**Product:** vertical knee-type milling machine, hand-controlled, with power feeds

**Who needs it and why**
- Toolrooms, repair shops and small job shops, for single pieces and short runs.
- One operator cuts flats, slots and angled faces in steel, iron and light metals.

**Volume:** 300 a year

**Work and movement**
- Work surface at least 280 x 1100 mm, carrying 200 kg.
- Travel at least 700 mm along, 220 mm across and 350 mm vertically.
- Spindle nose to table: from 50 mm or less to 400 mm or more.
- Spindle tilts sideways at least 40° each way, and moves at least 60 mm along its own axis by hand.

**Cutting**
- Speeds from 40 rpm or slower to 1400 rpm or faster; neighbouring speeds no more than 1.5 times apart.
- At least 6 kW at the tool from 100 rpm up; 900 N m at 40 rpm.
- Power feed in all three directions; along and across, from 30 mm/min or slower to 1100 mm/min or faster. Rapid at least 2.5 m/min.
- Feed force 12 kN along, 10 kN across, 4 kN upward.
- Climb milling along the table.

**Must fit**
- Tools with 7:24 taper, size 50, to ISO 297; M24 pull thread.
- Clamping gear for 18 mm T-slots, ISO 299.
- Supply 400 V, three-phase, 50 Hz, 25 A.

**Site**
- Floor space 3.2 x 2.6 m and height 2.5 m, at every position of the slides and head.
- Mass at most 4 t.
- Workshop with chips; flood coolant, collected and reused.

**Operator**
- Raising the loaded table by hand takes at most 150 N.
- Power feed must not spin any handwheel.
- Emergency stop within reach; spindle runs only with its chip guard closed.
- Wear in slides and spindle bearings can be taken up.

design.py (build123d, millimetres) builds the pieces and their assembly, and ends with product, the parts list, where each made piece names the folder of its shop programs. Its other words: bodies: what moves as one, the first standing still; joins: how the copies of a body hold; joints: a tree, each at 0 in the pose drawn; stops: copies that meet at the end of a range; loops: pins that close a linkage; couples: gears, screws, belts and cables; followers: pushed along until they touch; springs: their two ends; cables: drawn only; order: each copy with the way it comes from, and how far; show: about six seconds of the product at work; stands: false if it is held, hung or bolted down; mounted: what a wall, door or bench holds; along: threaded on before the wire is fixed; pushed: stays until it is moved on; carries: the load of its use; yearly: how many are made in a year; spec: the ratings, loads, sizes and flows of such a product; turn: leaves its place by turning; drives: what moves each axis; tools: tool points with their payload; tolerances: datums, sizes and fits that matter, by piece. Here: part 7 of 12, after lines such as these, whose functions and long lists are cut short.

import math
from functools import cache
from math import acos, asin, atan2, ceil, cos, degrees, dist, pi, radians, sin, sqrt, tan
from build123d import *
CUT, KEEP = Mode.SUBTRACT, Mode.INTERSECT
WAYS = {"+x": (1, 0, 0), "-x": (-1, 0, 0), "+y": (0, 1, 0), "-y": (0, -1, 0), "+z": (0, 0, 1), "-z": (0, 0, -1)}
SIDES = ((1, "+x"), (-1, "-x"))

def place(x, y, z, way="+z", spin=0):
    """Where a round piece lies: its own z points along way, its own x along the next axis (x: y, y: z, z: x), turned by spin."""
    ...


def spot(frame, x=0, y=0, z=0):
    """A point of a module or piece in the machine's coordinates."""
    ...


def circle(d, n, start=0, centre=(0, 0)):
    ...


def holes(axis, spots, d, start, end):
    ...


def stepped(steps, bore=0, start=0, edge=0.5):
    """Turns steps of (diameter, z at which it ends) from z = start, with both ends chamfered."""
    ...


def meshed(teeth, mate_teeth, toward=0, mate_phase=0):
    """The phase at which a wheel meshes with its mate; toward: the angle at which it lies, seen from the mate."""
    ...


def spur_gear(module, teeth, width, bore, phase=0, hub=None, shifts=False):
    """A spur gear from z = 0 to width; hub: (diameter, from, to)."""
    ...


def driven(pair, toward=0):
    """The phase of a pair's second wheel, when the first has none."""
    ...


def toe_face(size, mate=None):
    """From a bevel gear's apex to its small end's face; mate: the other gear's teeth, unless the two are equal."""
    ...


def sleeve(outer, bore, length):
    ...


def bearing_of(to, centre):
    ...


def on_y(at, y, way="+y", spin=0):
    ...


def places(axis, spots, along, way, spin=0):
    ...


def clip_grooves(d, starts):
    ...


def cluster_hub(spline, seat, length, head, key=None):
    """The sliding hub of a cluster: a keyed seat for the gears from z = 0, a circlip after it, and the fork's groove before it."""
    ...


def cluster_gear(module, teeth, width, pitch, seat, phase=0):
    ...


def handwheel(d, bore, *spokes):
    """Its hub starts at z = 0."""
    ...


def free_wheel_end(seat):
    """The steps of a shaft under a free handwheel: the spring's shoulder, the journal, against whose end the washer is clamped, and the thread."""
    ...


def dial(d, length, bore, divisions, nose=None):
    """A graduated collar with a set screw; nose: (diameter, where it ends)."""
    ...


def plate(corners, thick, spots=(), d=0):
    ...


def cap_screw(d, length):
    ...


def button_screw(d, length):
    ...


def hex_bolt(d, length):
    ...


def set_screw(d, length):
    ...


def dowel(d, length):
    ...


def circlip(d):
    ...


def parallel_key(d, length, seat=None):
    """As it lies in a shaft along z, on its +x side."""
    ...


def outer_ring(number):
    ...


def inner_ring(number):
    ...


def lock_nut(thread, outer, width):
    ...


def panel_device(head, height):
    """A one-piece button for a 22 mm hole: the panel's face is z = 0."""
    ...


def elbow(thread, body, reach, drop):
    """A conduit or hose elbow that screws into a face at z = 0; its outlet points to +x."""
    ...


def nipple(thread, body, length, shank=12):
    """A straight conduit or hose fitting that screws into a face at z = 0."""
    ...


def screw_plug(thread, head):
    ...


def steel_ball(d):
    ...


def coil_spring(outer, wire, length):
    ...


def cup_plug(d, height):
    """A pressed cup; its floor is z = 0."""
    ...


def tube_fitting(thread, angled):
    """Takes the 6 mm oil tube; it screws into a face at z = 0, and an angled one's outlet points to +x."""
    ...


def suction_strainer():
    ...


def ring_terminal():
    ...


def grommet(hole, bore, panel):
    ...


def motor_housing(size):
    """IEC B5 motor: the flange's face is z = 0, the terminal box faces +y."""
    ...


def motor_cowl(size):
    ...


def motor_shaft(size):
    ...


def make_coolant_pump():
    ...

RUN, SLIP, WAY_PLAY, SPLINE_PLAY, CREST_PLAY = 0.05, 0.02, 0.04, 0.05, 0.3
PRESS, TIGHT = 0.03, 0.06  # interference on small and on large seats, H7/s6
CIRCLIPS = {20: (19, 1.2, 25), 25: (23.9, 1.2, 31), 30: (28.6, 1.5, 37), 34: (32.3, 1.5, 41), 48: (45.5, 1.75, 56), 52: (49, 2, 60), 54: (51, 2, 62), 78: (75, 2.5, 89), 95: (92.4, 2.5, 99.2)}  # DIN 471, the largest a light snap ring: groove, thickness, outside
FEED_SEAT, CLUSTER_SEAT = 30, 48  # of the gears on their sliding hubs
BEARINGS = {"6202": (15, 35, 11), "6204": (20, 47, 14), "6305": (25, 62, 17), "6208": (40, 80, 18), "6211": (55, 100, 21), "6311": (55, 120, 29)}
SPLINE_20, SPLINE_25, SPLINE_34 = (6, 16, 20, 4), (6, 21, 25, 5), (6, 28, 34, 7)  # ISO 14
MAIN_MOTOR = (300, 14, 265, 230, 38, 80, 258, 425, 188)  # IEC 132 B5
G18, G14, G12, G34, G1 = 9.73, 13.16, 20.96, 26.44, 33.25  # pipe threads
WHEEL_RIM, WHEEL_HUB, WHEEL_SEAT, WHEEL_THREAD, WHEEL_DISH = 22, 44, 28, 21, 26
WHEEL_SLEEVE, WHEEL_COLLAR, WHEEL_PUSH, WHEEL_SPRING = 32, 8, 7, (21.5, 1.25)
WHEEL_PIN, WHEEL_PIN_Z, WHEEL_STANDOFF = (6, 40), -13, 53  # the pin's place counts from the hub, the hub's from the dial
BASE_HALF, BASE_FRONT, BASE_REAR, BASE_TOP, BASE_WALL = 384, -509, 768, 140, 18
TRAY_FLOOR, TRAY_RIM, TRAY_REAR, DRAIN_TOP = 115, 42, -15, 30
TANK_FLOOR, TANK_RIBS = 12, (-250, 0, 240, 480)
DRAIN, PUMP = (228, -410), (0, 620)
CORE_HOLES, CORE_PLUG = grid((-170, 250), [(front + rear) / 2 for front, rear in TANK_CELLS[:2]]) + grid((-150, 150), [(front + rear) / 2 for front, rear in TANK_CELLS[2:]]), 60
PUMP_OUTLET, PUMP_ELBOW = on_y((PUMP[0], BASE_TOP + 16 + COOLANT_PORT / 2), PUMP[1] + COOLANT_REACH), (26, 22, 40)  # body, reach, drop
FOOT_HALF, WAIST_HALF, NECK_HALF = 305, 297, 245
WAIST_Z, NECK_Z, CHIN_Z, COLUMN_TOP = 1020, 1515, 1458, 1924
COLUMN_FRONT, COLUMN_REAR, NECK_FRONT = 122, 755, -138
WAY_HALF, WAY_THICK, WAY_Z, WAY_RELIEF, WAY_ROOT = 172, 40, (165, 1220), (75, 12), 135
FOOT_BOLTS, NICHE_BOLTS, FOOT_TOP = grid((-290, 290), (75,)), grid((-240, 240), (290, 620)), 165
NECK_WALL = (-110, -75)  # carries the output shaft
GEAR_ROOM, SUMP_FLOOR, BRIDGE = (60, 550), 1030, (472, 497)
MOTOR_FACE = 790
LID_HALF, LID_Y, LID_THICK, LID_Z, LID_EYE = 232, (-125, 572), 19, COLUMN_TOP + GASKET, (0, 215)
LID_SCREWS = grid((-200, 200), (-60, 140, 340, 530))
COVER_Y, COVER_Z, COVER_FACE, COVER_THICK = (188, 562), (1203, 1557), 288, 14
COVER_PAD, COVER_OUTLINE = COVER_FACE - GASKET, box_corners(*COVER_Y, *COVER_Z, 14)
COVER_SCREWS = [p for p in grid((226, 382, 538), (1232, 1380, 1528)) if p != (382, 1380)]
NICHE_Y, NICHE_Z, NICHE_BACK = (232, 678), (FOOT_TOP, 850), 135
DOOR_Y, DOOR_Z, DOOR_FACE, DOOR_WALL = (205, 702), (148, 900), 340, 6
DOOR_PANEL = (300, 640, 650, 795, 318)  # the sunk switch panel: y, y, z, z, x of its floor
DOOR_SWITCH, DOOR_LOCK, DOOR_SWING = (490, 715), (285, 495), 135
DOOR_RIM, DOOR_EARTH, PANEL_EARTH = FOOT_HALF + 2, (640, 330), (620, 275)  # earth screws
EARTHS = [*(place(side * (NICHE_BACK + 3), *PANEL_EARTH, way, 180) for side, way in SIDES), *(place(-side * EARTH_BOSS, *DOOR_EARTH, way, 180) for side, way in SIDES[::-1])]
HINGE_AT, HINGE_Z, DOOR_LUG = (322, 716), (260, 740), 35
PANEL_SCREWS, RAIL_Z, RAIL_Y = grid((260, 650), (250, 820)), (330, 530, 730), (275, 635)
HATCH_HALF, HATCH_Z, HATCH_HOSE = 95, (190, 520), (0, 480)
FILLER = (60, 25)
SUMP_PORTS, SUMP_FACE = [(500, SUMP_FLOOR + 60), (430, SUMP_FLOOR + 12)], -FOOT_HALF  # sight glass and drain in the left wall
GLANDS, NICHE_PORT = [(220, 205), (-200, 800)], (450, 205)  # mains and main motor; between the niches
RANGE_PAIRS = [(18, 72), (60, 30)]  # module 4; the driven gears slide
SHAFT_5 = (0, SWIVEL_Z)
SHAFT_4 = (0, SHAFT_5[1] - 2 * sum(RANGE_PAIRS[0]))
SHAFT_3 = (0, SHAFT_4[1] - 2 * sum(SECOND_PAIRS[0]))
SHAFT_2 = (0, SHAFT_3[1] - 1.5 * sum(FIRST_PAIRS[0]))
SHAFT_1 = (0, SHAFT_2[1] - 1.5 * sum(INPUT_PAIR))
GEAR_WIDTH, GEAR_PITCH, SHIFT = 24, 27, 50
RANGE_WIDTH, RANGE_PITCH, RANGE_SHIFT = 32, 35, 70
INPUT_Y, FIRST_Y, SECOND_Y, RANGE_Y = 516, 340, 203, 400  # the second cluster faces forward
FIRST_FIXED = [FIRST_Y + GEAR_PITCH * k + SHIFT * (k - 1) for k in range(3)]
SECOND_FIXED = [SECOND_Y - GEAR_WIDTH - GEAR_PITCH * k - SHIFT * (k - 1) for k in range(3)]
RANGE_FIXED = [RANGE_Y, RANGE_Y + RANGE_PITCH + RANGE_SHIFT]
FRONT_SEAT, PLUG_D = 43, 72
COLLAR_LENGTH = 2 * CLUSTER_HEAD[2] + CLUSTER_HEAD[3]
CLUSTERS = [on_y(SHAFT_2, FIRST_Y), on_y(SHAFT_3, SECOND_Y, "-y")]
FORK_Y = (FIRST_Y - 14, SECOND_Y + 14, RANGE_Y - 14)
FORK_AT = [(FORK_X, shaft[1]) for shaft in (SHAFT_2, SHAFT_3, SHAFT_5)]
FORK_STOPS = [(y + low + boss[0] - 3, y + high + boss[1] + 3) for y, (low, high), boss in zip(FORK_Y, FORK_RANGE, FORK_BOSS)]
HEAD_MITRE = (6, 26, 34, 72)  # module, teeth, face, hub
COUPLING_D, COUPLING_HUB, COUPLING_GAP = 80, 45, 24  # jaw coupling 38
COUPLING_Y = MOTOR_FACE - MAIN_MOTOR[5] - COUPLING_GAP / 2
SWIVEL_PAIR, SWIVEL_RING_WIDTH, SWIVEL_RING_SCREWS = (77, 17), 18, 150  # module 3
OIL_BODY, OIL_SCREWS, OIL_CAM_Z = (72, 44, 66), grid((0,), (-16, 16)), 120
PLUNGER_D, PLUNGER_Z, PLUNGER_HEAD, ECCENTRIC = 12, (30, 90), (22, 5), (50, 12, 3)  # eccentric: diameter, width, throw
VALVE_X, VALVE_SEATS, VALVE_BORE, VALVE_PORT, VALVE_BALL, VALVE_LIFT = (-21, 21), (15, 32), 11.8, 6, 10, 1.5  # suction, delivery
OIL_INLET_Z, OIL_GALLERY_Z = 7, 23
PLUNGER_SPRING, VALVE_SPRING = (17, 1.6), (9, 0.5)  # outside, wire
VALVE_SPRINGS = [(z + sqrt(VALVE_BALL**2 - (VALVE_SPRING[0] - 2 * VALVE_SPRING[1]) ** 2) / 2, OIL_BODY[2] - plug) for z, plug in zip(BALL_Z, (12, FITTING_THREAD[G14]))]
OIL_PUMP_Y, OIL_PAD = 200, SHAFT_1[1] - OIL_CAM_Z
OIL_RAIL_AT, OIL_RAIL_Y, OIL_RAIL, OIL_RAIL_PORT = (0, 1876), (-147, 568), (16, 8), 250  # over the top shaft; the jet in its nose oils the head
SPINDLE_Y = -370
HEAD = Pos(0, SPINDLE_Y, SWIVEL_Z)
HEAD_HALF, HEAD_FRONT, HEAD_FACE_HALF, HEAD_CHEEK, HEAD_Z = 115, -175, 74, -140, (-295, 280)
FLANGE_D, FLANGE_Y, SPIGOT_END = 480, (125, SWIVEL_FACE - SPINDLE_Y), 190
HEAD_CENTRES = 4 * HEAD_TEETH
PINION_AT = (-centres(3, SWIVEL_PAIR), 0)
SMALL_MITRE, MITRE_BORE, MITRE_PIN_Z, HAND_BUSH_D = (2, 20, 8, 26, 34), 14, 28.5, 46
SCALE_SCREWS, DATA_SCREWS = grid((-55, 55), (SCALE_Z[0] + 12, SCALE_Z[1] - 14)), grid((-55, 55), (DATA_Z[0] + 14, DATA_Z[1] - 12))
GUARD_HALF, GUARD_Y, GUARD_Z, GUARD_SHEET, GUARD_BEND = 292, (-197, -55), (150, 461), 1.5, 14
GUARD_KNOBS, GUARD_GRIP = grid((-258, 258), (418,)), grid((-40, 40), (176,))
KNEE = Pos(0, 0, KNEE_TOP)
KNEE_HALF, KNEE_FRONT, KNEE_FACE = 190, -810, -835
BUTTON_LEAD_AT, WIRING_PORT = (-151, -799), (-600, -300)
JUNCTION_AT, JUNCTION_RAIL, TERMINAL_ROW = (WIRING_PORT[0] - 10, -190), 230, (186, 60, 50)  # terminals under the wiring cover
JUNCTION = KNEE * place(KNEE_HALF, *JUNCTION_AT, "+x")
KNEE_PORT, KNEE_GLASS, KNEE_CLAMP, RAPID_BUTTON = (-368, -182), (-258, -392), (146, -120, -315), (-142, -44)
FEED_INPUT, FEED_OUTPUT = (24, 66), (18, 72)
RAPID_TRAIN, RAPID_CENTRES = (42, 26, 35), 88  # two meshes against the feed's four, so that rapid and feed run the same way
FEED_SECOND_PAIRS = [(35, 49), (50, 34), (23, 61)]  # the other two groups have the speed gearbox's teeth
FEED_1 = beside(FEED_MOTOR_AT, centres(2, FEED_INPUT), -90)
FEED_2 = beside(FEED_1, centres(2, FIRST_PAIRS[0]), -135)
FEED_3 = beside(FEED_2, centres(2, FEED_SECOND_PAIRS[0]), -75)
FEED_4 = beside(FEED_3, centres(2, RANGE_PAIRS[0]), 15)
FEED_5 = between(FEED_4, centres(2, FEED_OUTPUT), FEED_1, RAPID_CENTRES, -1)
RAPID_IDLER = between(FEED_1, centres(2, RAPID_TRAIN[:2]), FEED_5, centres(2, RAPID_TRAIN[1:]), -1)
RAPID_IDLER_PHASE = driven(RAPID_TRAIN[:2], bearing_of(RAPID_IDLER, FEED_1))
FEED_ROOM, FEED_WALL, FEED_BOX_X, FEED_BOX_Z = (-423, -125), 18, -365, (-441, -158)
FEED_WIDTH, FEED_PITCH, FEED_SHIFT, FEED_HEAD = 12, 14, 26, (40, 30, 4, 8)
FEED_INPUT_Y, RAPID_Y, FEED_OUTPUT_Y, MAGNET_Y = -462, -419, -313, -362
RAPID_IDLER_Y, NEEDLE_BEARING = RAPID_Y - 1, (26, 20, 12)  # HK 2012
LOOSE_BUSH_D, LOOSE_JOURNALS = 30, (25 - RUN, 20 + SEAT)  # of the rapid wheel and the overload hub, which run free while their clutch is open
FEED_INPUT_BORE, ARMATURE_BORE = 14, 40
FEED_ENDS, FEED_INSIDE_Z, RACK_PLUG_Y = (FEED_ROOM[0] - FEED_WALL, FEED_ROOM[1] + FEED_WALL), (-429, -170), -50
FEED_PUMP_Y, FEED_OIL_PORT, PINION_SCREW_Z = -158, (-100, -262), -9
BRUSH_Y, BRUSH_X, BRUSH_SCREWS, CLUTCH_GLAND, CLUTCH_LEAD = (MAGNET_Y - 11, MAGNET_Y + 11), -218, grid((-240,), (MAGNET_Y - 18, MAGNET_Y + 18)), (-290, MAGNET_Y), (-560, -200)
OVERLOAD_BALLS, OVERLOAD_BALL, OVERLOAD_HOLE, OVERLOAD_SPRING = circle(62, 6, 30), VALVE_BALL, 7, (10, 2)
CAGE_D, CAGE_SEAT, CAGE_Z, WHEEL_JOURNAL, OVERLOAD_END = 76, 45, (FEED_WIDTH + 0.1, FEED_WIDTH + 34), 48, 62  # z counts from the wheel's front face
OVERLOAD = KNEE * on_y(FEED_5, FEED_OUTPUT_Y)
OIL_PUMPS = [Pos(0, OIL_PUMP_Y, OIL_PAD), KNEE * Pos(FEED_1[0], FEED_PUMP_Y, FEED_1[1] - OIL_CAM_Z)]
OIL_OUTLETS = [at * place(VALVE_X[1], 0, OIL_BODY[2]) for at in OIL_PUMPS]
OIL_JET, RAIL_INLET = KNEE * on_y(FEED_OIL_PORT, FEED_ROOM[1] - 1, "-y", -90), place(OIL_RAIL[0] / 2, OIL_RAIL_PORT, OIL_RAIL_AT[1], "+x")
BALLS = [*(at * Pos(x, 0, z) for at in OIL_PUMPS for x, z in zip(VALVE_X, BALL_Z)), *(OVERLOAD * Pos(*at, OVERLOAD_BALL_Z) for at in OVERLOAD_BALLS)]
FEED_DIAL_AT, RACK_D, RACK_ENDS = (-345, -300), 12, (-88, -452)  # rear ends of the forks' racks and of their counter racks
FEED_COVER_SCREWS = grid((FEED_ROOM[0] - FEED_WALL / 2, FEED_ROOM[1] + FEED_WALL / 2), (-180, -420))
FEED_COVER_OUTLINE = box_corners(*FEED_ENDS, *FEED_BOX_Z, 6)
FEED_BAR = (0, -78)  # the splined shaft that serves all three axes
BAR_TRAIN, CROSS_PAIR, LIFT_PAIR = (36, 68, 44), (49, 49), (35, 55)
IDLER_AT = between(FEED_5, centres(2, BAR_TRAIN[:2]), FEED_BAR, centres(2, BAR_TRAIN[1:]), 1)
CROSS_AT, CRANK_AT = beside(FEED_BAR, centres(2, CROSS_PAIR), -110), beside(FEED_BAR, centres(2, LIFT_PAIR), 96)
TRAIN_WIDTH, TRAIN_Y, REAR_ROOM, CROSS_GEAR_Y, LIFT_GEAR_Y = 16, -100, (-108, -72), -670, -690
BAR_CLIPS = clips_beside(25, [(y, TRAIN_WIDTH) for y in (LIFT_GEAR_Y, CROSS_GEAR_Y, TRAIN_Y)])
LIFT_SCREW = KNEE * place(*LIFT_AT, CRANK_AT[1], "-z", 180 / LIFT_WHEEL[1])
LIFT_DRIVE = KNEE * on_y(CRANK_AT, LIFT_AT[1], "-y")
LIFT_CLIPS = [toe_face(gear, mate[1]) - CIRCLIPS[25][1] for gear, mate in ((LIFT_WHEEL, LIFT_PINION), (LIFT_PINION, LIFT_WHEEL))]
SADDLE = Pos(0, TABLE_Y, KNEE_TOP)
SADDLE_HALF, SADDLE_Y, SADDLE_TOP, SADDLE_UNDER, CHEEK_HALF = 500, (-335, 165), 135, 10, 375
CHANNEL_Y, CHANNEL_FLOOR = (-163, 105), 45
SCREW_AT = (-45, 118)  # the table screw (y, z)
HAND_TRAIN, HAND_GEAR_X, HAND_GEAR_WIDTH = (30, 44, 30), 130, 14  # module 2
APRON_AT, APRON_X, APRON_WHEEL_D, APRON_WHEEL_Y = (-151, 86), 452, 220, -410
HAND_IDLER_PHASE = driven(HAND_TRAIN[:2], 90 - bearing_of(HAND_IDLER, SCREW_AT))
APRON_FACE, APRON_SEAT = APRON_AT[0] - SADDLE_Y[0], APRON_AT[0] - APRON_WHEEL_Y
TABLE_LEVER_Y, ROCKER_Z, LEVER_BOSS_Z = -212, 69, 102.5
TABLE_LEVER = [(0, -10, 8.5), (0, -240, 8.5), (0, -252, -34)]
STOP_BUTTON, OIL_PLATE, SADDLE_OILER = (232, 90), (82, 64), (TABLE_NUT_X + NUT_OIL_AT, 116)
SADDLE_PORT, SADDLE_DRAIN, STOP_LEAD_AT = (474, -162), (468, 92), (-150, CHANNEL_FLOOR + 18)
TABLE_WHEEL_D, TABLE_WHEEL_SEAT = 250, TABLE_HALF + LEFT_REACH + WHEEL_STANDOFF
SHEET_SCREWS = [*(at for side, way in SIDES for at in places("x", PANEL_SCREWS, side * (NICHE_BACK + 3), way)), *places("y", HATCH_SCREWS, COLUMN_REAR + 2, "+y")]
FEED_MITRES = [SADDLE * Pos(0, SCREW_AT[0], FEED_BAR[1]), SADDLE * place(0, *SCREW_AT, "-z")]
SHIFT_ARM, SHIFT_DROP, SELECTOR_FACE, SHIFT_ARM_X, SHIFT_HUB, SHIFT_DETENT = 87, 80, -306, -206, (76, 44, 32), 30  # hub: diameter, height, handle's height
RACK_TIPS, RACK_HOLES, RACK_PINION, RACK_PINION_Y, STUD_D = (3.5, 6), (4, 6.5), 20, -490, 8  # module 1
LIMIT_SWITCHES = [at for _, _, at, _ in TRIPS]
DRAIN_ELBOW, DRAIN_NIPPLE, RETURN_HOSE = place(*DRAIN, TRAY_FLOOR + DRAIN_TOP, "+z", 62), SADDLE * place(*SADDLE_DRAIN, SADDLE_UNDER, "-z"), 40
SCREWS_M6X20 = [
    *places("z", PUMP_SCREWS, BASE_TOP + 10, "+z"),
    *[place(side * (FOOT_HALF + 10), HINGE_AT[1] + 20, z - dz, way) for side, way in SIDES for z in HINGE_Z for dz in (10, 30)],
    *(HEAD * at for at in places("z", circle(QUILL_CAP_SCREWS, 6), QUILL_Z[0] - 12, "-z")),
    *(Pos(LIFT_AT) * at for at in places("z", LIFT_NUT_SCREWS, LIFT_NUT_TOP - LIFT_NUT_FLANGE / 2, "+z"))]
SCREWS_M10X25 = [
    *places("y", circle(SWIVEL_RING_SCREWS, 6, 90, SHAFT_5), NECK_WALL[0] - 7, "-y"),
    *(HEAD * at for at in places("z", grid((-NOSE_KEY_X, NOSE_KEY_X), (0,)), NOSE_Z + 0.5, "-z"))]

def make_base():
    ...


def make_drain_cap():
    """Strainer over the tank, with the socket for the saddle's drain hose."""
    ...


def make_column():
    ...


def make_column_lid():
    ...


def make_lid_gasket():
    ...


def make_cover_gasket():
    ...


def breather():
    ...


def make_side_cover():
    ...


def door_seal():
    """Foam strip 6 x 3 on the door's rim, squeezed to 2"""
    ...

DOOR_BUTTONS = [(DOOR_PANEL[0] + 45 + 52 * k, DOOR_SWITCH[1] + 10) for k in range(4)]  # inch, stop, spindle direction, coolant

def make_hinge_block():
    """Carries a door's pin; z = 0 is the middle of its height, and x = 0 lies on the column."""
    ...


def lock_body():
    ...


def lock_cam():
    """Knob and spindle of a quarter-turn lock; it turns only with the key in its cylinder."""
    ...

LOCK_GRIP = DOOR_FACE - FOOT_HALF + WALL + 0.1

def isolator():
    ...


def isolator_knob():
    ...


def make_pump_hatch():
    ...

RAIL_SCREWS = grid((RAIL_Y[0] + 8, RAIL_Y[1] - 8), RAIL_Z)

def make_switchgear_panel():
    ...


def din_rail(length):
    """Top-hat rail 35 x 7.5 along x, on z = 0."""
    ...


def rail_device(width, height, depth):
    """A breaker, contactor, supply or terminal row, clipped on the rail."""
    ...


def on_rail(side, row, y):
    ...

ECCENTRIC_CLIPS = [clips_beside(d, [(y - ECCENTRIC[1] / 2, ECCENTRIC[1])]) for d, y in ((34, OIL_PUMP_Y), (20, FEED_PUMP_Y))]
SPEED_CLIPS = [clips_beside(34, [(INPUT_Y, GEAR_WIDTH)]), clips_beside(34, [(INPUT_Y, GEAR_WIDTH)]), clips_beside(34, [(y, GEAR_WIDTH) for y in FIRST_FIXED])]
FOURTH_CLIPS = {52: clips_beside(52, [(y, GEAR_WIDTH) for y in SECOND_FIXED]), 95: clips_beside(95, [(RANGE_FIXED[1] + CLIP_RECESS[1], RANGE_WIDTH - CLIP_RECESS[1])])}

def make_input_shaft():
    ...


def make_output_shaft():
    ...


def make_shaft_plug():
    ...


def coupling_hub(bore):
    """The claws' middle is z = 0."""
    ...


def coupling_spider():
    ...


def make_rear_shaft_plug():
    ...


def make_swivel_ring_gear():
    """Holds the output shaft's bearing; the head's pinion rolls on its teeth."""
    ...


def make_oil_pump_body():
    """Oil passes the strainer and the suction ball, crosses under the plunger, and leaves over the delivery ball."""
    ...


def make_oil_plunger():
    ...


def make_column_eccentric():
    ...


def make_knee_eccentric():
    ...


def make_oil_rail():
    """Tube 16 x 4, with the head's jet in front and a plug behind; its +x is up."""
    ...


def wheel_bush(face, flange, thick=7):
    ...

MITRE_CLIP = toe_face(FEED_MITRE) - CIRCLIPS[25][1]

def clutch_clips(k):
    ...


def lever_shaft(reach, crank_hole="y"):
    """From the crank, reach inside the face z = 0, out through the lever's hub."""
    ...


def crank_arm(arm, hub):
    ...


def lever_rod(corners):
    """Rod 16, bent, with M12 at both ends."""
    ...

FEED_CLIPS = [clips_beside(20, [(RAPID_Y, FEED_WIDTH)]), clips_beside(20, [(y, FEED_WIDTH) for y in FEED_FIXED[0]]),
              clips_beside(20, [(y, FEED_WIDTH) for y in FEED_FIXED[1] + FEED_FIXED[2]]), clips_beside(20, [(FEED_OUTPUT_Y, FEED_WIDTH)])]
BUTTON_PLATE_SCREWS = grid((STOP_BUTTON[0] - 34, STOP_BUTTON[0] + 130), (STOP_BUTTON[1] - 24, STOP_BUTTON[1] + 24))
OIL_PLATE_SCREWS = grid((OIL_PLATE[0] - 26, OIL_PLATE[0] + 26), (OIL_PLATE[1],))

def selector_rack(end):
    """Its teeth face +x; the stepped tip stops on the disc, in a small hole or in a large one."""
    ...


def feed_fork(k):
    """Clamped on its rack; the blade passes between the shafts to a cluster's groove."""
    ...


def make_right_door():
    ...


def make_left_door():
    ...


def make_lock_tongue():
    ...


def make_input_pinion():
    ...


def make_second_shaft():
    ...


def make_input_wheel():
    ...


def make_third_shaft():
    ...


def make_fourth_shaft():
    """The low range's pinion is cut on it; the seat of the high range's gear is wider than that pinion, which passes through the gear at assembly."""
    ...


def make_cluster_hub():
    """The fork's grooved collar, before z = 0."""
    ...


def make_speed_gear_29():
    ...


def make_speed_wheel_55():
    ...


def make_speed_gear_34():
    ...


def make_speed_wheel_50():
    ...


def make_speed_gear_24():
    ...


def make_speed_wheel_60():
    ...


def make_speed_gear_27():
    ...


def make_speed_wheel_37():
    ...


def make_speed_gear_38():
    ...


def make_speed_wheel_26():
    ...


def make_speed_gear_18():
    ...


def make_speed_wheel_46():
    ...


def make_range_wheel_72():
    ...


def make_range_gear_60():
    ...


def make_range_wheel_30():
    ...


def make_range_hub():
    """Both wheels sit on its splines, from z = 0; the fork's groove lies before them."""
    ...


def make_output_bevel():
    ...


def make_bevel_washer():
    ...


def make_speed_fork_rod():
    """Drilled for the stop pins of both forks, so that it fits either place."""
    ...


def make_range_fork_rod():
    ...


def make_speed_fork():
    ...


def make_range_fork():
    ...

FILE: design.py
def make_feed_wheel_49():
    return spur_gear(2, FEED_SECOND_PAIRS[0][1], FEED_WIDTH, SPLINE_20, driven(FEED_SECOND_PAIRS[0], bearing_of(FEED_3, FEED_2)), shifts=True)


def make_feed_gear_50():
    return cluster_gear(2, FEED_SECOND_PAIRS[1][0], FEED_WIDTH, FEED_PITCH, FEED_SEAT)


def make_feed_wheel_34():
    return spur_gear(2, FEED_SECOND_PAIRS[1][1], FEED_WIDTH, SPLINE_20, driven(FEED_SECOND_PAIRS[1], bearing_of(FEED_3, FEED_2)), shifts=True)


def make_feed_gear_23():
    return cluster_gear(2, FEED_SECOND_PAIRS[2][0], FEED_WIDTH, FEED_PITCH, FEED_SEAT)


def make_feed_wheel_61():
    return spur_gear(2, FEED_SECOND_PAIRS[2][1], FEED_WIDTH, SPLINE_20, driven(FEED_SECOND_PAIRS[2], bearing_of(FEED_3, FEED_2)), shifts=True)


def make_feed_pinion_18():
    return spur_gear(2, RANGE_PAIRS[0][0], FEED_WIDTH, SPLINE_20, shifts=True)


def make_feed_range_wheel_72():
    return cluster_gear(2, RANGE_PAIRS[0][1], FEED_WIDTH, FEED_PITCH, FEED_SEAT, driven(RANGE_PAIRS[0], bearing_of(FEED_4, FEED_3)))


def make_feed_range_wheel_30():
    return cluster_gear(2, RANGE_PAIRS[1][1], FEED_WIDTH, FEED_PITCH, FEED_SEAT, driven(RANGE_PAIRS[1], bearing_of(FEED_4, FEED_3)))


def make_feed_cluster_hub():
    return cluster_hub(SPLINE_20, FEED_SEAT, 3 * FEED_PITCH, FEED_HEAD)


def make_feed_range_hub():
    return cluster_hub(SPLINE_20, FEED_SEAT, 2 * FEED_PITCH, FEED_HEAD, key=20)


def make_rapid_idler():
    return spur_gear(2, RAPID_TRAIN[1], FEED_WIDTH, NEEDLE_BEARING[0] - PRESS, RAPID_IDLER_PHASE)  # the drawn cup is held by its fit alone


def make_rapid_idler_stud():
    """Pressed into the feed box's front wall; the idler's needles run on its hardened journal."""
    with BuildPart() as stud:
        stepped([(25 + PRESS, RAPID_IDLER_Y - 0.1), (NEEDLE_BEARING[1] - SLIP, RAPID_IDLER_Y + FEED_WIDTH + 5)], start=FEED_ENDS[0])
        clip_grooves(20, [RAPID_IDLER_Y + FEED_WIDTH + 0.1])
    return stud.part


def make_rapid_wheel():
    phase = meshed(RAPID_TRAIN[2], RAPID_TRAIN[1], bearing_of(FEED_5, RAPID_IDLER), RAPID_IDLER_PHASE)
    return spur_gear(2, RAPID_TRAIN[2], FEED_WIDTH, LOOSE_BUSH_D, phase, (ARMATURE_BORE + TIGHT, -3.8, MAGNET_Y - 35.2 - RAPID_Y))


def loose_bush(journal):
    """Its bore is wider by what pressing it in takes away."""
    return sleeve(LOOSE_BUSH_D + PRESS, round(journal + RUN + PRESS, 2), 25)


def make_loose_wheel_bush():
    return loose_bush(LOOSE_JOURNALS[0])


def make_overload_hub_bush():
    return loose_bush(LOOSE_JOURNALS[1])


def make_feed_output_wheel():
    with BuildPart() as wheel:
        add(spur_gear(2, FEED_OUTPUT[1], FEED_WIDTH, WHEEL_JOURNAL, driven(FEED_OUTPUT, bearing_of(FEED_5, FEED_4))))
        holes("z", OVERLOAD_BALLS, OVERLOAD_HOLE, 0, FEED_WIDTH)
    return wheel.part


def make_feed_delivery_gear():
    return spur_gear(2, BAR_TRAIN[0], TRAIN_WIDTH, SPLINE_20, 0, (28.5, FEED_ROOM[1] + 14 - TRAIN_Y, TRAIN_WIDTH))


def make_table_lever_shaft():
    return lever_shaft(SADDLE_TOP + 22 - ROCKER_Z - 24.5, "x")


def make_table_lever():
    return lever_rod(TABLE_LEVER)


def make_hand_idler():
    return spur_gear(2, HAND_TRAIN[1], HAND_GEAR_WIDTH, 14, HAND_IDLER_PHASE, (24, -1.9, HAND_GEAR_WIDTH - 1))

def make_apron_wheel_shaft():
    with BuildPart() as shaft:
        stepped([(MITRE_BORE - SLIP, SMALL_MITRE[4]), *free_wheel_end(APRON_SEAT)], start=toe_face(SMALL_MITRE))
        holes("x", [(0, MITRE_PIN_Z)], 4, -10, 10)
        holes("x", [(0, APRON_SEAT + WHEEL_PIN_Z)], WHEEL_PIN[0], -11, 11)
    return shaft.part


def make_wheel_sleeve():
    """A free handwheel's bearing and clutch: its collar has two crossed slots for the shaft's pin, and holds the spring and its grease."""
    floor = WHEEL_PIN_Z + WHEEL_PIN[0] / 2 + WHEEL_PUSH
    with BuildPart() as hub:
        stepped([(WHEEL_PIN[1] + 2, 0), (WHEEL_SLEEVE + TIGHT, WHEEL_SEAT - RUN)], 18 + TIGHT, start=-WHEEL_COLLAR)
        holes("z", [(0, 0)], WHEEL_SPRING[0] + 1, -WHEEL_COLLAR, WHEEL_COLLAR)
        with BuildSketch(Plane.XY.offset(floor)):
            with PolarLocations(0, 2, 0, 180):
                Rectangle(WHEEL_HUB, WHEEL_PIN[0] + 0.5)
        extrude(amount=-WHEEL_COLLAR, mode=CUT)
    return hub.part


def make_apron_wheel_bush():
    return wheel_bush(APRON_FACE, 92, APRON_SEAT - WHEEL_STANDOFF - APRON_FACE)


def make_table_dial():
    """Its hollow nose shrouds the handwheel's clutch, whose pin is driven in through the side."""
    with BuildPart() as collar:
        add(dial(112, 36, 22, 120, (52, 50)))
        holes("z", [(0, 0)], WHEEL_HUB + 2, 36, 50)
        holes("x", [(0, WHEEL_STANDOFF + WHEEL_PIN_Z)], WHEEL_PIN[0] + 1, 0, 30)
    return collar.part


def make_apron_handwheel():
    return handwheel(APRON_WHEEL_D, WHEEL_SLEEVE, 24)


def make_table_handwheel():
    return handwheel(TABLE_WHEEL_D, WHEEL_SLEEVE)


def make_shift_arm():
    return crank_arm(SHIFT_ARM, 12)


def make_feed_box_cover():
    return plate(FEED_COVER_OUTLINE, 8, FEED_COVER_SCREWS, 9)


def make_fork_rack():
    return selector_rack(RACK_ENDS[0])


def make_counter_rack():
    return selector_rack(RACK_ENDS[1])


def make_rack_pinion():
    return spur_gear(1, RACK_PINION, 8, STUD_D)


def make_first_feed_fork():
    return feed_fork(0)


def make_second_feed_fork():
    return feed_fork(1)


def make_range_feed_fork():
    return feed_fork(2)


PLATE_SCREWS = [(HEAD, SCALE_SCREWS + DATA_SCREWS, HEAD_FRONT - 2, "-y"), (SADDLE, BUTTON_PLATE_SCREWS + OIL_PLATE_SCREWS, SADDLE_Y[0] - 2, "-y"), (HEAD, GUARD_GRIP, GUARD_Y[0] + GUARD_SHEET, "+y")]
CLIPS_20 = [*(KNEE * on_y(at, y) for at, clips in zip((FEED_1, FEED_2, FEED_3, FEED_4, FEED_1), (*FEED_CLIPS, ECCENTRIC_CLIPS[1])) for y in clips),
            KNEE * on_y(FEED_5, TRAIN_Y + TRAIN_WIDTH), KNEE * on_y(IDLER_AT, TRAIN_Y - 1.3), HEAD * on_y(PINION_AT, FLANGE_Y[0] - 1.25),
            OVERLOAD * Pos(0, 0, OVERLOAD_END), KNEE * on_y(RAPID_IDLER, RAPID_IDLER_Y + FEED_WIDTH + 0.1)]
CLIPS_25 = [*(KNEE * on_y(at, y) for at, clips in ((FEED_BAR, BAR_CLIPS), (CROSS_AT, clutch_clips(0)), (CRANK_AT, clutch_clips(1))) for y in clips),
            *(at * Pos(0, 0, z) for at, z in zip((LIFT_SCREW, LIFT_DRIVE), LIFT_CLIPS)), *(at * Pos(0, 0, MITRE_CLIP) for at in FEED_MITRES)]
CLIPS_34 = [on_y(at, y) for at, clips in zip((SHAFT_1, SHAFT_2, SHAFT_3, SHAFT_1), (*SPEED_CLIPS, ECCENTRIC_CLIPS[0])) for y in clips]
CLIPS_48 = [*(at * place(0, 0, -COLLAR_LENGTH, "-z") for at in CLUSTERS), SADDLE * on_y(FEED_BAR, SCREW_AT[0] + 90)]


# ================================================================ words for the product's lists
IRON, WAY_IRON, DUCTILE, ALLOY, BAR_ALLOY, BRONZE = "cast iron", "cast iron GJL-300", "ductile iron GJS-600", "aluminium A356", "aluminium 6061-T6", "bronze CuSn12"
BAR_BRASS = "brass C360"
GEAR, SHAFT, C45, MILD, SHEET, NBR = "case-hardening steel 20MnCr5", "alloy steel 42CrMo4", "steel C45", "mild steel S235", "steel DC01", "rubber NBR"
GREEN, YELLOW, BLACK = "#86ab9b paint", "#e2b83c paint", "#2e2e32 paint"
STEEL, DARK, CAST, ZINC, CHROME, BRASS = "steel", "blackened steel", "cast iron", "zinc steel", "chrome", "bronze"
CLIP_20 = {"bought": "shaft circlip DIN 471 20 x 1.2, groove 19 x 1.3", "material": "spring steel", "finish": DARK, "grams": 1.3, "flexible": True}
LIMIT_SWITCH, BALL_SWITCH = "limit switch 31 wide, roller plunger, 1 NC 1 NO, 240 V 3 A", "ball plunger M8 with switch contact, 24 V 20 mA, thread lock patch"


def made(folder, material, finish, *threads):
    return {"folder": folder, "material": material, "finish": finish, **({"threads": list(threads)} if threads else {})}


def unit(name, finish, grams, *threads, **more):
    return {"bought": name, "finish": finish, "grams": grams, **({"threads": list(threads)} if threads else {}), **more}


def clip(d):
    return unit(f"shaft circlip DIN 471 {d} x {CIRCLIPS[d][1]}", DARK, round(d * d / 300, 1), material="spring steel", flexible=True)


def coil(size, free, coils, grams):
    return unit(f"compression spring EN 10270-1, wire {size[1]}, outside {size[0]}, free length {free}, {coils} active coils, ground ends", STEEL, grams, material="spring steel")


def thread(male, d, pitch, start, end, x=0):
    return {"male": male, "d": d, "pitch": pitch, "from": [x, 0, start], "to": [x, 0, end]}


def rod_threads(corners):
    ends = [(Vector(corners[0]), Vector(corners[1]), 10), (Vector(corners[-1]), Vector(corners[-2]), 17)]
    return [{"male": True, "d": 12, "pitch": 1.75, "from": list(a), "to": list(a + (b - a).normalized() * length)} for a, b, length in ends]


def seats(frame, screws, d, pitch, depth):
    """The threads that made screws take in a casting."""
    return [{"male": False, "d": d, "pitch": pitch, "from": spot(frame.inverse() * at), "to": spot(frame.inverse() * at, z=-depth)} for at in screws]


def each(name, last, first=1):
    return [f"{name}-{k}" for k in range(first, last + 1)]


def hinge(name, on, at, axis, **more):
    return {"name": name, "type": "hinge", "on": on, "moves": name, "at": list(at), "axis": list(WAYS[axis]), **more}


def slide(name, on, at, axis, span=None, **more):
    return hinge(name, on, at, axis, type="slide", **({"range": list(span)} if span else {}), **more)


def stop(joint, at, *copies):
    return {"joint": joint, "at": at, "between": list(copies)}


def couple(follows, drive, ratio, *copies, **more):
    return {"follows": follows, "drive": drive, "ratio": ratio, "between": list(copies), **more}


def back(pair):
    """Turns of a pair's first wheel for one of its second."""
    return -pair[1] / pair[0]


def way(frame=Location(), x=0, y=0, z=0):
    """A straight move, in a frame's own directions."""
    return [round(v, 3) for v in (frame * Pos(x, y, z)).position - frame.position]


def put(copies, *moves):
    """A step of assembly; the moves lead from the copies' place outward."""
    return {"put": copies, **({"path": list(moves)} if moves else {})}


def group(name, steps, *moves):
    return [{"group": name, "steps": steps}, put(["@" + name], *moves)]


def spring(copy, frame, x, span, *bodies):
    return {"copy": copy, **{end: [body, spot(frame, x, 0, z)] for end, body, z in zip(("from", "to"), bodies, span)}}


def lead(body, frame, at, heading):
    """A line's end on a fitting, in the fitting's own coordinates."""
    return (body, spot(frame, *at), way(frame, *heading))


def oil_pump_steps(k):
    return [put([f"Oil pump body-{k}"]), put([f"Set screw M6x6-{k}"], way(x=20)), put([f"Oil strainer-{k}"], way(x=-20)), put(each("Steel ball", 2 * k, 2 * k - 1), way(z=70)),
            put([f"Suction spring-{k}", f"Delivery spring-{k}", f"Plunger spring-{k}"], way(z=70)), put([f"Screw plug-{k}", f"Oil elbow-{k}"], way(z=30)), put([f"Oil plunger-{k}"], way(z=70))]


def trip_steps(k, screws, *slides):
    """An axis's two dogs, whose nuts slide in from the slot's ends, and its switch."""
    at, dogs = LIMIT_SWITCHES[k - 1], (2 * k, 2 * k - 1)
    return [*(put([copy], move) for copy, move in zip(each("Dog nut", *dogs)[::-1], slides)), put(each("Trip dog", *dogs), way(at, y=-25)), put(screws, way(at, y=-25)),
            *group(f"limit switch {k}", [put([f"Limit switch-{k}", f"Limit plunger-{k}"]), put([f"Switch gland-{k}"], way(at, y=-20))], way(at, z=150)),
            put(each("Switch screw", *dogs), way(at, z=50))]


def to_junction(y, z, terminal):
    """A lead's way through the wiring port to one of the knee's lower terminals."""
    return [("knee", spot(KNEE, KNEE_HALF - 5, y, z), (1, 0, 0)), lead("knee", JUNCTION, (terminal, -TERMINAL_ROW[1] / 2, 30), (0, 1, 0))]


def to_wiring_box(offset, y):
    """A lead's way through the knee's left wall and over the feed motor."""
    entry = (CLUTCH_LEAD[0] + offset, CLUTCH_LEAD[1])
    return [*(("knee", spot(KNEE, x, *entry), (1, 0, 0)) for x in (-KNEE_HALF - 5, -155)), ("knee", spot(KNEE, -30, y, -192), (1, 0, 0)),
            ("knee", spot(KNEE, 122, WIRING_PORT[0] + 2 * offset, -250), (1, -0.3, -1)), *to_junction(WIRING_PORT[0] + 2 * offset, -287, 3 * offset)]


def to_saddle_conduit(offset):
    """A lead's way through the apron, beside that of the emergency stop."""
    y, z = STOP_LEAD_AT[0] + offset, STOP_LEAD_AT[1] + 2
    return [*(("saddle", spot(SADDLE, x, offset - 270, 66), (1, 0, 0)) for x in (-90, 180)), ("saddle", spot(SADDLE, 300 - offset, -205, 56), (0.3, 1, 0)),
            *(("saddle", spot(SADDLE, x, y, z), (1, 0, 0)) for x in (345, 440)),
            *(("saddle", spot(SADDLE, SADDLE_PORT[0], SADDLE_PORT[1] + offset, z), (0, 0, -1)) for z in (CHANNEL_FLOOR + 4, SADDLE_UNDER + 12))]


def line(d, finish, *through):
    return {"d": d, "finish": finish, "through": [[body, list(at), list(heading)] for body, at, heading in through]}


if __name__ == "__main__":
    assembly = Compound(children=[
        Location() * make_base(),  # Base-1
        *[at * cup_plug(CORE_PLUG, 10) for at in places("z", CORE_HOLES, TANK_FLOOR - 1, "-z")],  # Core plug
        Pos(*DRAIN, TRAY_FLOOR) * make_drain_cap(),  # Drain cap-1
        DRAIN_ELBOW * elbow(G1, 34, 28, 50),  # Drain elbow-1
        place(*PUMP, BASE_TOP, "+z", 90) * make_coolant_pump(),  # Coolant pump-1
        PUMP_OUTLET * elbow(G34, *PUMP_ELBOW),  # Pump elbow-1
        *[at * cap_screw(6, 20) for at in SCREWS_M6X20],  # Cap screw M6x20
        Location() * make_column(),  # Column-1
        *[at * hex_bolt(20, 60) for at in places("z", FOOT_BOLTS + NICHE_BOLTS, FOOT_TOP, "+z")],  # Column bolt
        Pos(0, 0, COLUMN_TOP) * make_lid_gasket(),  # Lid gasket-1
        Pos(0, 0, LID_Z) * make_column_lid(),  # Column lid-1
        *[at * set_screw(10, 10) for at in [Pos(*LID_EYE, LID_Z + LID_THICK), on_y(OIL_RAIL_AT, OIL_RAIL_Y[1])]],  # Set screw M10x10
        Pos(*FILLER, LID_Z + LID_THICK) * breather(),  # Oil filler-1
        place(SUMP_FACE, *SUMP_PORTS[0], "-x") * screw_plug(G34, 56),  # Oil glass-1
        place(SUMP_FACE, *SUMP_PORTS[1], "-x") * screw_plug(G34, 32),  # Drain plug-1
        *[at * nipple(25, 28, 30) for at in places("y", GLANDS, COLUMN_REAR, "+y")],  # Cable gland
        *[at * piece for piece in [make_cover_gasket()] for at in [place(x, 0, 0, "+x") for x in (COVER_PAD, -COVER_FACE)]],  # Cover gasket
        Pos(COVER_FACE, 0, 0) * make_side_cover(),  # Side cover-1
        *[at * cap_screw(10, 25) for at in [*(at for side, way in SIDES for at in places("x", COVER_SCREWS, side * (COVER_FACE + 5), way)), *places("z", LID_SCREWS, LID_Z + 6, "+z")]],  # Cap screw M10x25
        Pos(0, COLUMN_REAR, 0) * make_pump_hatch(),  # Pump hatch-1
        on_y(HATCH_HOSE, COLUMN_REAR) * grommet(25, 19, 2),  # Hatch grommet-1
        Location() * make_right_door(),  # Right door-1
        Location() * make_left_door(),  # Left door-1
        *[at * door_seal() for at in [Pos(x, 0, 0) for x in (FOOT_HALF, -DOOR_RIM)]],  # Door seal
        *[at * ring_terminal() for at in EARTHS],  # Earth terminal
        *[at * Pos(0, 0, 1) * cap_screw(6, 12) for at in EARTHS],  # Cap screw M6x12
        *[at * piece for piece in [make_hinge_block()] for at in [Pos(side * FOOT_HALF, HINGE_AT[1], z - 20) * Rot(0, 90 - 90 * side, 0) for side in (1, -1) for z in HINGE_Z]],  # Hinge block
        *[at * dowel(10, 55) for at in [Pos(side * HINGE_AT[0], HINGE_AT[1], z - 30) for side in (1, -1) for z in HINGE_Z]],  # Dowel 10x55
        *[at * lock_body() for at in [place(side * DOOR_FACE, *DOOR_LOCK, way) for side, way in SIDES]],  # Door lock
        *[at * lock_cam() for at in [place(side * DOOR_FACE, *DOOR_LOCK, way) for side, way in SIDES]],  # Door lock cam
        place(DOOR_PANEL[4], *DOOR_SWITCH, "+x") * isolator(),  # Main switch-1
        place(DOOR_PANEL[4], *DOOR_SWITCH, "+x") * isolator_knob(),  # Main switch knob-1
        *[at * piece for piece in [make_lock_tongue()] for at in [place(side * (DOOR_FACE - LOCK_GRIP - 4), *DOOR_LOCK, way) for side, way in SIDES]],  # Lock tongue
        *[at * cap_screw(6, 12) for at in [place(-side * (DOOR_FACE - LOCK_GRIP - 4), *DOOR_LOCK, way) for side, way in SIDES[::-1]]],  # Cap screw M6x12
        *[at * lock_nut(22, 30, 6) for at in [*(place(-side * (DOOR_FACE - DOOR_WALL), *DOOR_LOCK, way) for side, way in SIDES[::-1]), *places("x", DOOR_BUTTONS, DOOR_WALL - DOOR_PANEL[4], "+x"), KNEE * on_y(RAPID_BUTTON, KNEE_FACE + DOOR_WALL), SADDLE * on_y(STOP_BUTTON, SADDLE_Y[0])]],  # Panel nut
        *[at * panel_device(26, 14) for at in places("x", DOOR_BUTTONS, -DOOR_PANEL[4], "-x")],  # Push button
        *[at * piece for piece in [make_switchgear_panel()] for at in [Pos(NICHE_BACK, 0, 0), Pos(-NICHE_BACK - 3, 0, 0)]],  # Switchgear panel
        *[at * cap_screw(6, 12) for at in SHEET_SCREWS],  # Cap screw M6x12
        *[at * din_rail(RAIL_Y[1] - RAIL_Y[0]) for at in [on_rail(side, row, sum(RAIL_Y) / 2) for side in (1, -1) for row in range(3)]],  # Mounting rail
        *[at * button_screw(5, 4) for at in [p for side, way in SIDES for p in places("x", RAIL_SCREWS, side * (NICHE_BACK + 4), way)]],  # Rail screw
        *[at * rail_device(54, 85, 76) for at in [on_rail(1, 2, 325 + 56 * k) for k in range(3)]],  # Motor breaker
        on_rail(1, 2, 490) * rail_device(36, 85, 76),  # Control breaker-1
        on_rail(1, 1, 590) * rail_device(40, 125, 115),  # Control supply-1
        on_rail(1, 1, 520) * rail_device(22.5, 100, 115),  # Safety relay-1
        *[at * rail_device(*TERMINAL_ROW) for at in [on_rail(side, 0, sum(RAIL_Y) / 2) for side in (1, -1)]],  # Terminal row
        *[at * rail_device(45, 85, 100) for at in [on_rail(-1, 2, 325 + 50 * k) for k in range(3)]],  # Contactor
        *[at * rail_device(45, 85, 100) for at in [on_rail(-1, 1, 380 + 50 * k) for k in range(3)]],  # Contactor
        on_rail(-1, 2, 560) * rail_device(90, 100, 110),  # Brake module-1
        on_rail(-1, 1, 595) * rail_device(50, 77, 60),  # Relay module-1
        on_y(SHAFT_1, 0) * make_input_shaft(),  # Input shaft-1
        on_y(SHAFT_1, INPUT_Y) * make_input_pinion(),  # Input pinion-1
        on_y(SHAFT_2, 0) * make_second_shaft(),  # Second shaft-1
        on_y(SHAFT_2, INPUT_Y) * make_input_wheel(),  # Input wheel-1
        on_y(SHAFT_3, 0) * make_third_shaft(),  # Third shaft-1
        on_y(SHAFT_4, 0) * make_fourth_shaft(),  # Fourth shaft-1
        on_y(SHAFT_5, 0) * make_output_shaft(),  # Output shaft-1
        *[at * piece for piece in [make_cluster_hub()] for at in CLUSTERS],  # Cluster hub
        *[at * Pos(0, 0, GEAR_PITCH) * parallel_key(30, 2 * GEAR_PITCH - 4, CLUSTER_SEAT) for at in CLUSTERS],  # Cluster key
        *[at * circlip(48) for at in CLIPS_48],  # Circlip 48
        on_y(SHAFT_2, FIRST_Y) * make_speed_gear_29(),  # Speed gear 29-1
        on_y(SHAFT_3, FIRST_FIXED[0]) * make_speed_wheel_55(),  # Speed wheel 55-1
        on_y(SHAFT_2, FIRST_Y + GEAR_PITCH) * make_speed_gear_34(),  # Speed gear 34-1
        on_y(SHAFT_3, FIRST_FIXED[1]) * make_speed_wheel_50(),  # Speed wheel 50-1
        on_y(SHAFT_2, FIRST_Y + 2 * GEAR_PITCH) * make_speed_gear_24(),  # Speed gear 24-1
        on_y(SHAFT_3, FIRST_FIXED[2]) * make_speed_wheel_60(),  # Speed wheel 60-1
        on_y(SHAFT_3, SECOND_Y, "-y") * make_speed_gear_27(),  # Speed gear 27-1
        on_y(SHAFT_4, SECOND_FIXED[0]) * make_speed_wheel_37(),  # Speed wheel 37-1
        on_y(SHAFT_3, SECOND_Y - GEAR_PITCH, "-y") * make_speed_gear_38(),  # Speed gear 38-1
        on_y(SHAFT_4, SECOND_FIXED[1]) * make_speed_wheel_26(),  # Speed wheel 26-1
        on_y(SHAFT_3, SECOND_Y - 2 * GEAR_PITCH, "-y") * make_speed_gear_18(),  # Speed gear 18-1
        on_y(SHAFT_4, SECOND_FIXED[2]) * make_speed_wheel_46(),  # Speed wheel 46-1
        on_y(SHAFT_5, RANGE_Y) * make_range_wheel_72(),  # Range wheel 72-1
        on_y(SHAFT_4, RANGE_FIXED[1]) * make_range_gear_60(),  # Range gear 60-1
        on_y(SHAFT_5, RANGE_Y + RANGE_PITCH) * make_range_wheel_30(),  # Range wheel 30-1
        on_y(SHAFT_5, RANGE_Y) * make_range_hub(),  # Range hub-1
        on_y(SHAFT_5, RANGE_Y + 2 * RANGE_PITCH) * circlip(78),  # Range circlip-1
        *[at * circlip(34) for at in CLIPS_34],  # Circlip 34
        *[on_y(SHAFT_4, y) * circlip(52) for y in FOURTH_CLIPS[52]],  # Circlip 52
        *[on_y(SHAFT_4, y) * circlip(95) for y in FOURTH_CLIPS[95]],  # Circlip 95
        on_y(SHAFT_1, FRONT_SEAT) * outer_ring("6305"),  # Bearing 6305 outer ring-1
        on_y(SHAFT_1, FRONT_SEAT) * inner_ring("6305"),  # Bearing 6305 inner ring-1
        on_y(SHAFT_1, GEAR_ROOM[1]) * outer_ring("6305"),  # Bearing 6305 outer ring-2
        on_y(SHAFT_1, GEAR_ROOM[1]) * inner_ring("6305"),  # Bearing 6305 inner ring-2
        on_y(SHAFT_2, FRONT_SEAT) * outer_ring("6305"),  # Bearing 6305 outer ring-3
        on_y(SHAFT_2, FRONT_SEAT) * inner_ring("6305"),  # Bearing 6305 inner ring-3
        on_y(SHAFT_2, GEAR_ROOM[1]) * outer_ring("6305"),  # Bearing 6305 outer ring-4
        on_y(SHAFT_2, GEAR_ROOM[1]) * inner_ring("6305"),  # Bearing 6305 inner ring-4
        on_y(SHAFT_3, FRONT_SEAT) * outer_ring("6305"),  # Bearing 6305 outer ring-5
        on_y(SHAFT_3, FRONT_SEAT) * inner_ring("6305"),  # Bearing 6305 inner ring-5
        on_y(SHAFT_3, BRIDGE[0]) * outer_ring("6305"),  # Bearing 6305 outer ring-6
        on_y(SHAFT_3, BRIDGE[0]) * inner_ring("6305"),  # Bearing 6305 inner ring-6
        on_y(SHAFT_4, FRONT_SEAT) * outer_ring("6305"),  # Bearing 6305 outer ring-7
        on_y(SHAFT_4, FRONT_SEAT) * inner_ring("6305"),  # Bearing 6305 inner ring-7
        on_y(SHAFT_4, GEAR_ROOM[1]) * outer_ring("6211"),  # Bearing 6211 outer ring-1
        on_y(SHAFT_4, GEAR_ROOM[1]) * inner_ring("6211"),  # Bearing 6211 inner ring-1
        on_y(SHAFT_5, NECK_WALL[0]) * outer_ring("6311"),  # Bearing 6311 outer ring-1
        on_y(SHAFT_5, NECK_WALL[0]) * inner_ring("6311"),  # Bearing 6311 inner ring-1
        on_y(SHAFT_5, GEAR_ROOM[1]) * outer_ring("6208"),  # Bearing 6208 outer ring-1
        on_y(SHAFT_5, GEAR_ROOM[1]) * inner_ring("6208"),  # Bearing 6208 inner ring-1
        *[at * piece for piece in [make_shaft_plug()] for at in [on_y(at, WAY_RELIEF[1]) for at in (SHAFT_1, SHAFT_2, SHAFT_3, SHAFT_4)]],  # Shaft plug
        *[at * piece for piece in [make_rear_shaft_plug()] for at in [on_y(SHAFT_4, y) for y in (GEAR_ROOM[1] + BEARINGS["6211"][2], COLUMN_REAR - 43)]],  # Rear shaft plug
        on_y(SHAFT_1, GEAR_ROOM[1] + 22) * sleeve(47, 25.02, 7),  # Input seal-1
        on_y(SHAFT_5, SPINDLE_Y + HEAD_CENTRES) * make_output_bevel(),  # Output bevel-1
        on_y(SHAFT_5, SPINDLE_Y + HEAD_CENTRES + toe_face(HEAD_MITRE), "-y") * make_bevel_washer(),  # Bevel washer-1
        on_y(SHAFT_5, SPINDLE_Y + HEAD_CENTRES + toe_face(HEAD_MITRE) - 6, "-y") * cap_screw(12, 40),  # Cap screw M12x40
        on_y(SHAFT_5, NECK_WALL[0] - SWIVEL_RING_WIDTH) * make_swivel_ring_gear(),  # Swivel ring gear-1
        *[at * cap_screw(10, 25) for at in SCREWS_M10X25],  # Cap screw M10x25
        on_y(SHAFT_1, COUPLING_Y - COUPLING_GAP / 2 - 23) * parallel_key(25, 36),  # Coupling key-1
        on_y(SHAFT_1, COUPLING_Y, "-y") * coupling_hub(25),  # Coupling gearbox hub-1
        on_y(SHAFT_1, COUPLING_Y) * coupling_spider(),  # Coupling spider-1
        on_y(SHAFT_1, COUPLING_Y) * coupling_hub(MAIN_MOTOR[4]),  # Coupling motor hub-1
        on_y(SHAFT_1, MOTOR_FACE, "-y") * motor_housing(MAIN_MOTOR),  # Main motor housing-1
        on_y(SHAFT_1, MOTOR_FACE, "-y") * motor_cowl(MAIN_MOTOR),  # Main motor cowl-1
        on_y(SHAFT_1, MOTOR_FACE, "-y") * motor_shaft(MAIN_MOTOR),  # Main motor shaft-1
        *[at * hex_bolt(12, 30) for at in places("y", circle(MAIN_MOTOR[2], 4, 45, SHAFT_1), MOTOR_FACE + MAIN_MOTOR[1], "+y")],  # Motor screw
        on_y(FORK_AT[0], 0) * make_speed_fork_rod(),  # Speed fork rod-1
        on_y(FORK_AT[1], 0) * make_speed_fork_rod(),  # Speed fork rod-2
        on_y(FORK_AT[2], 0) * make_range_fork_rod(),  # Range fork rod-1
        *[at * dowel(6, 40) for at in [Pos(at[0], y, at[1] - 20) for at, stops in zip(FORK_AT, FORK_STOPS) for y in stops]],  # Dowel 6x40
        *[at * piece for piece in [make_speed_fork()] for at in [on_y(FORK_AT[k], FORK_Y[k]) for k in (0, 1)]],  # Speed fork
        on_y(FORK_AT[2], FORK_Y[2]) * make_range_fork(),  # Range fork-1
        on_y(SHAFT_1, OIL_PUMP_Y) * make_column_eccentric(),  # Column eccentric-1
        KNEE * on_y(FEED_1, FEED_PUMP_Y) * make_knee_eccentric(),  # Knee eccentric-1
        *[at * piece for piece in [make_oil_pump_body()] for at in OIL_PUMPS],  # Oil pump body
        *[on * at * cap_screw(6, 80) for on in OIL_PUMPS for at in places("z", OIL_SCREWS, OIL_BODY[2], "+z")],  # Oil pump screw
        *[at * piece for piece in [make_oil_plunger()] for at in OIL_PUMPS],  # Oil plunger
        *[at * Pos(0, 0, OIL_BODY[2]) * coil_spring(*PLUNGER_SPRING, PLUNGER_Z[1] - OIL_BODY[2]) for at in OIL_PUMPS],  # Plunger spring
        *[at * steel_ball(VALVE_BALL) for at in BALLS],  # Steel ball
        *[at * Pos(VALVE_X[0], 0, low) * coil_spring(*VALVE_SPRING, high - low) for at in OIL_PUMPS for low, high in VALVE_SPRINGS[:1]],  # Suction spring
        *[at * Pos(VALVE_X[1], 0, low) * coil_spring(*VALVE_SPRING, high - low) for at in OIL_PUMPS for low, high in VALVE_SPRINGS[1:]],  # Delivery spring
        *[at * Pos(VALVE_X[0], 0, OIL_BODY[2]) * screw_plug(14, 19) for at in OIL_PUMPS],  # Screw plug
        *[at * place(OIL_BODY[0] / 2, 0, OIL_GALLERY_Z, "+x") * set_screw(6, 6) for at in OIL_PUMPS],  # Set screw M6x6
        *[at * place(-OIL_BODY[0] / 2, 0, OIL_INLET_Z, "-x") * suction_strainer() for at in OIL_PUMPS],  # Oil strainer

        *[at * tube_fitting(G14, True) for at in [*OIL_OUTLETS, OIL_JET]],  # Oil elbow
        on_y(OIL_RAIL_AT, 0) * make_oil_rail(),  # Oil rail-1
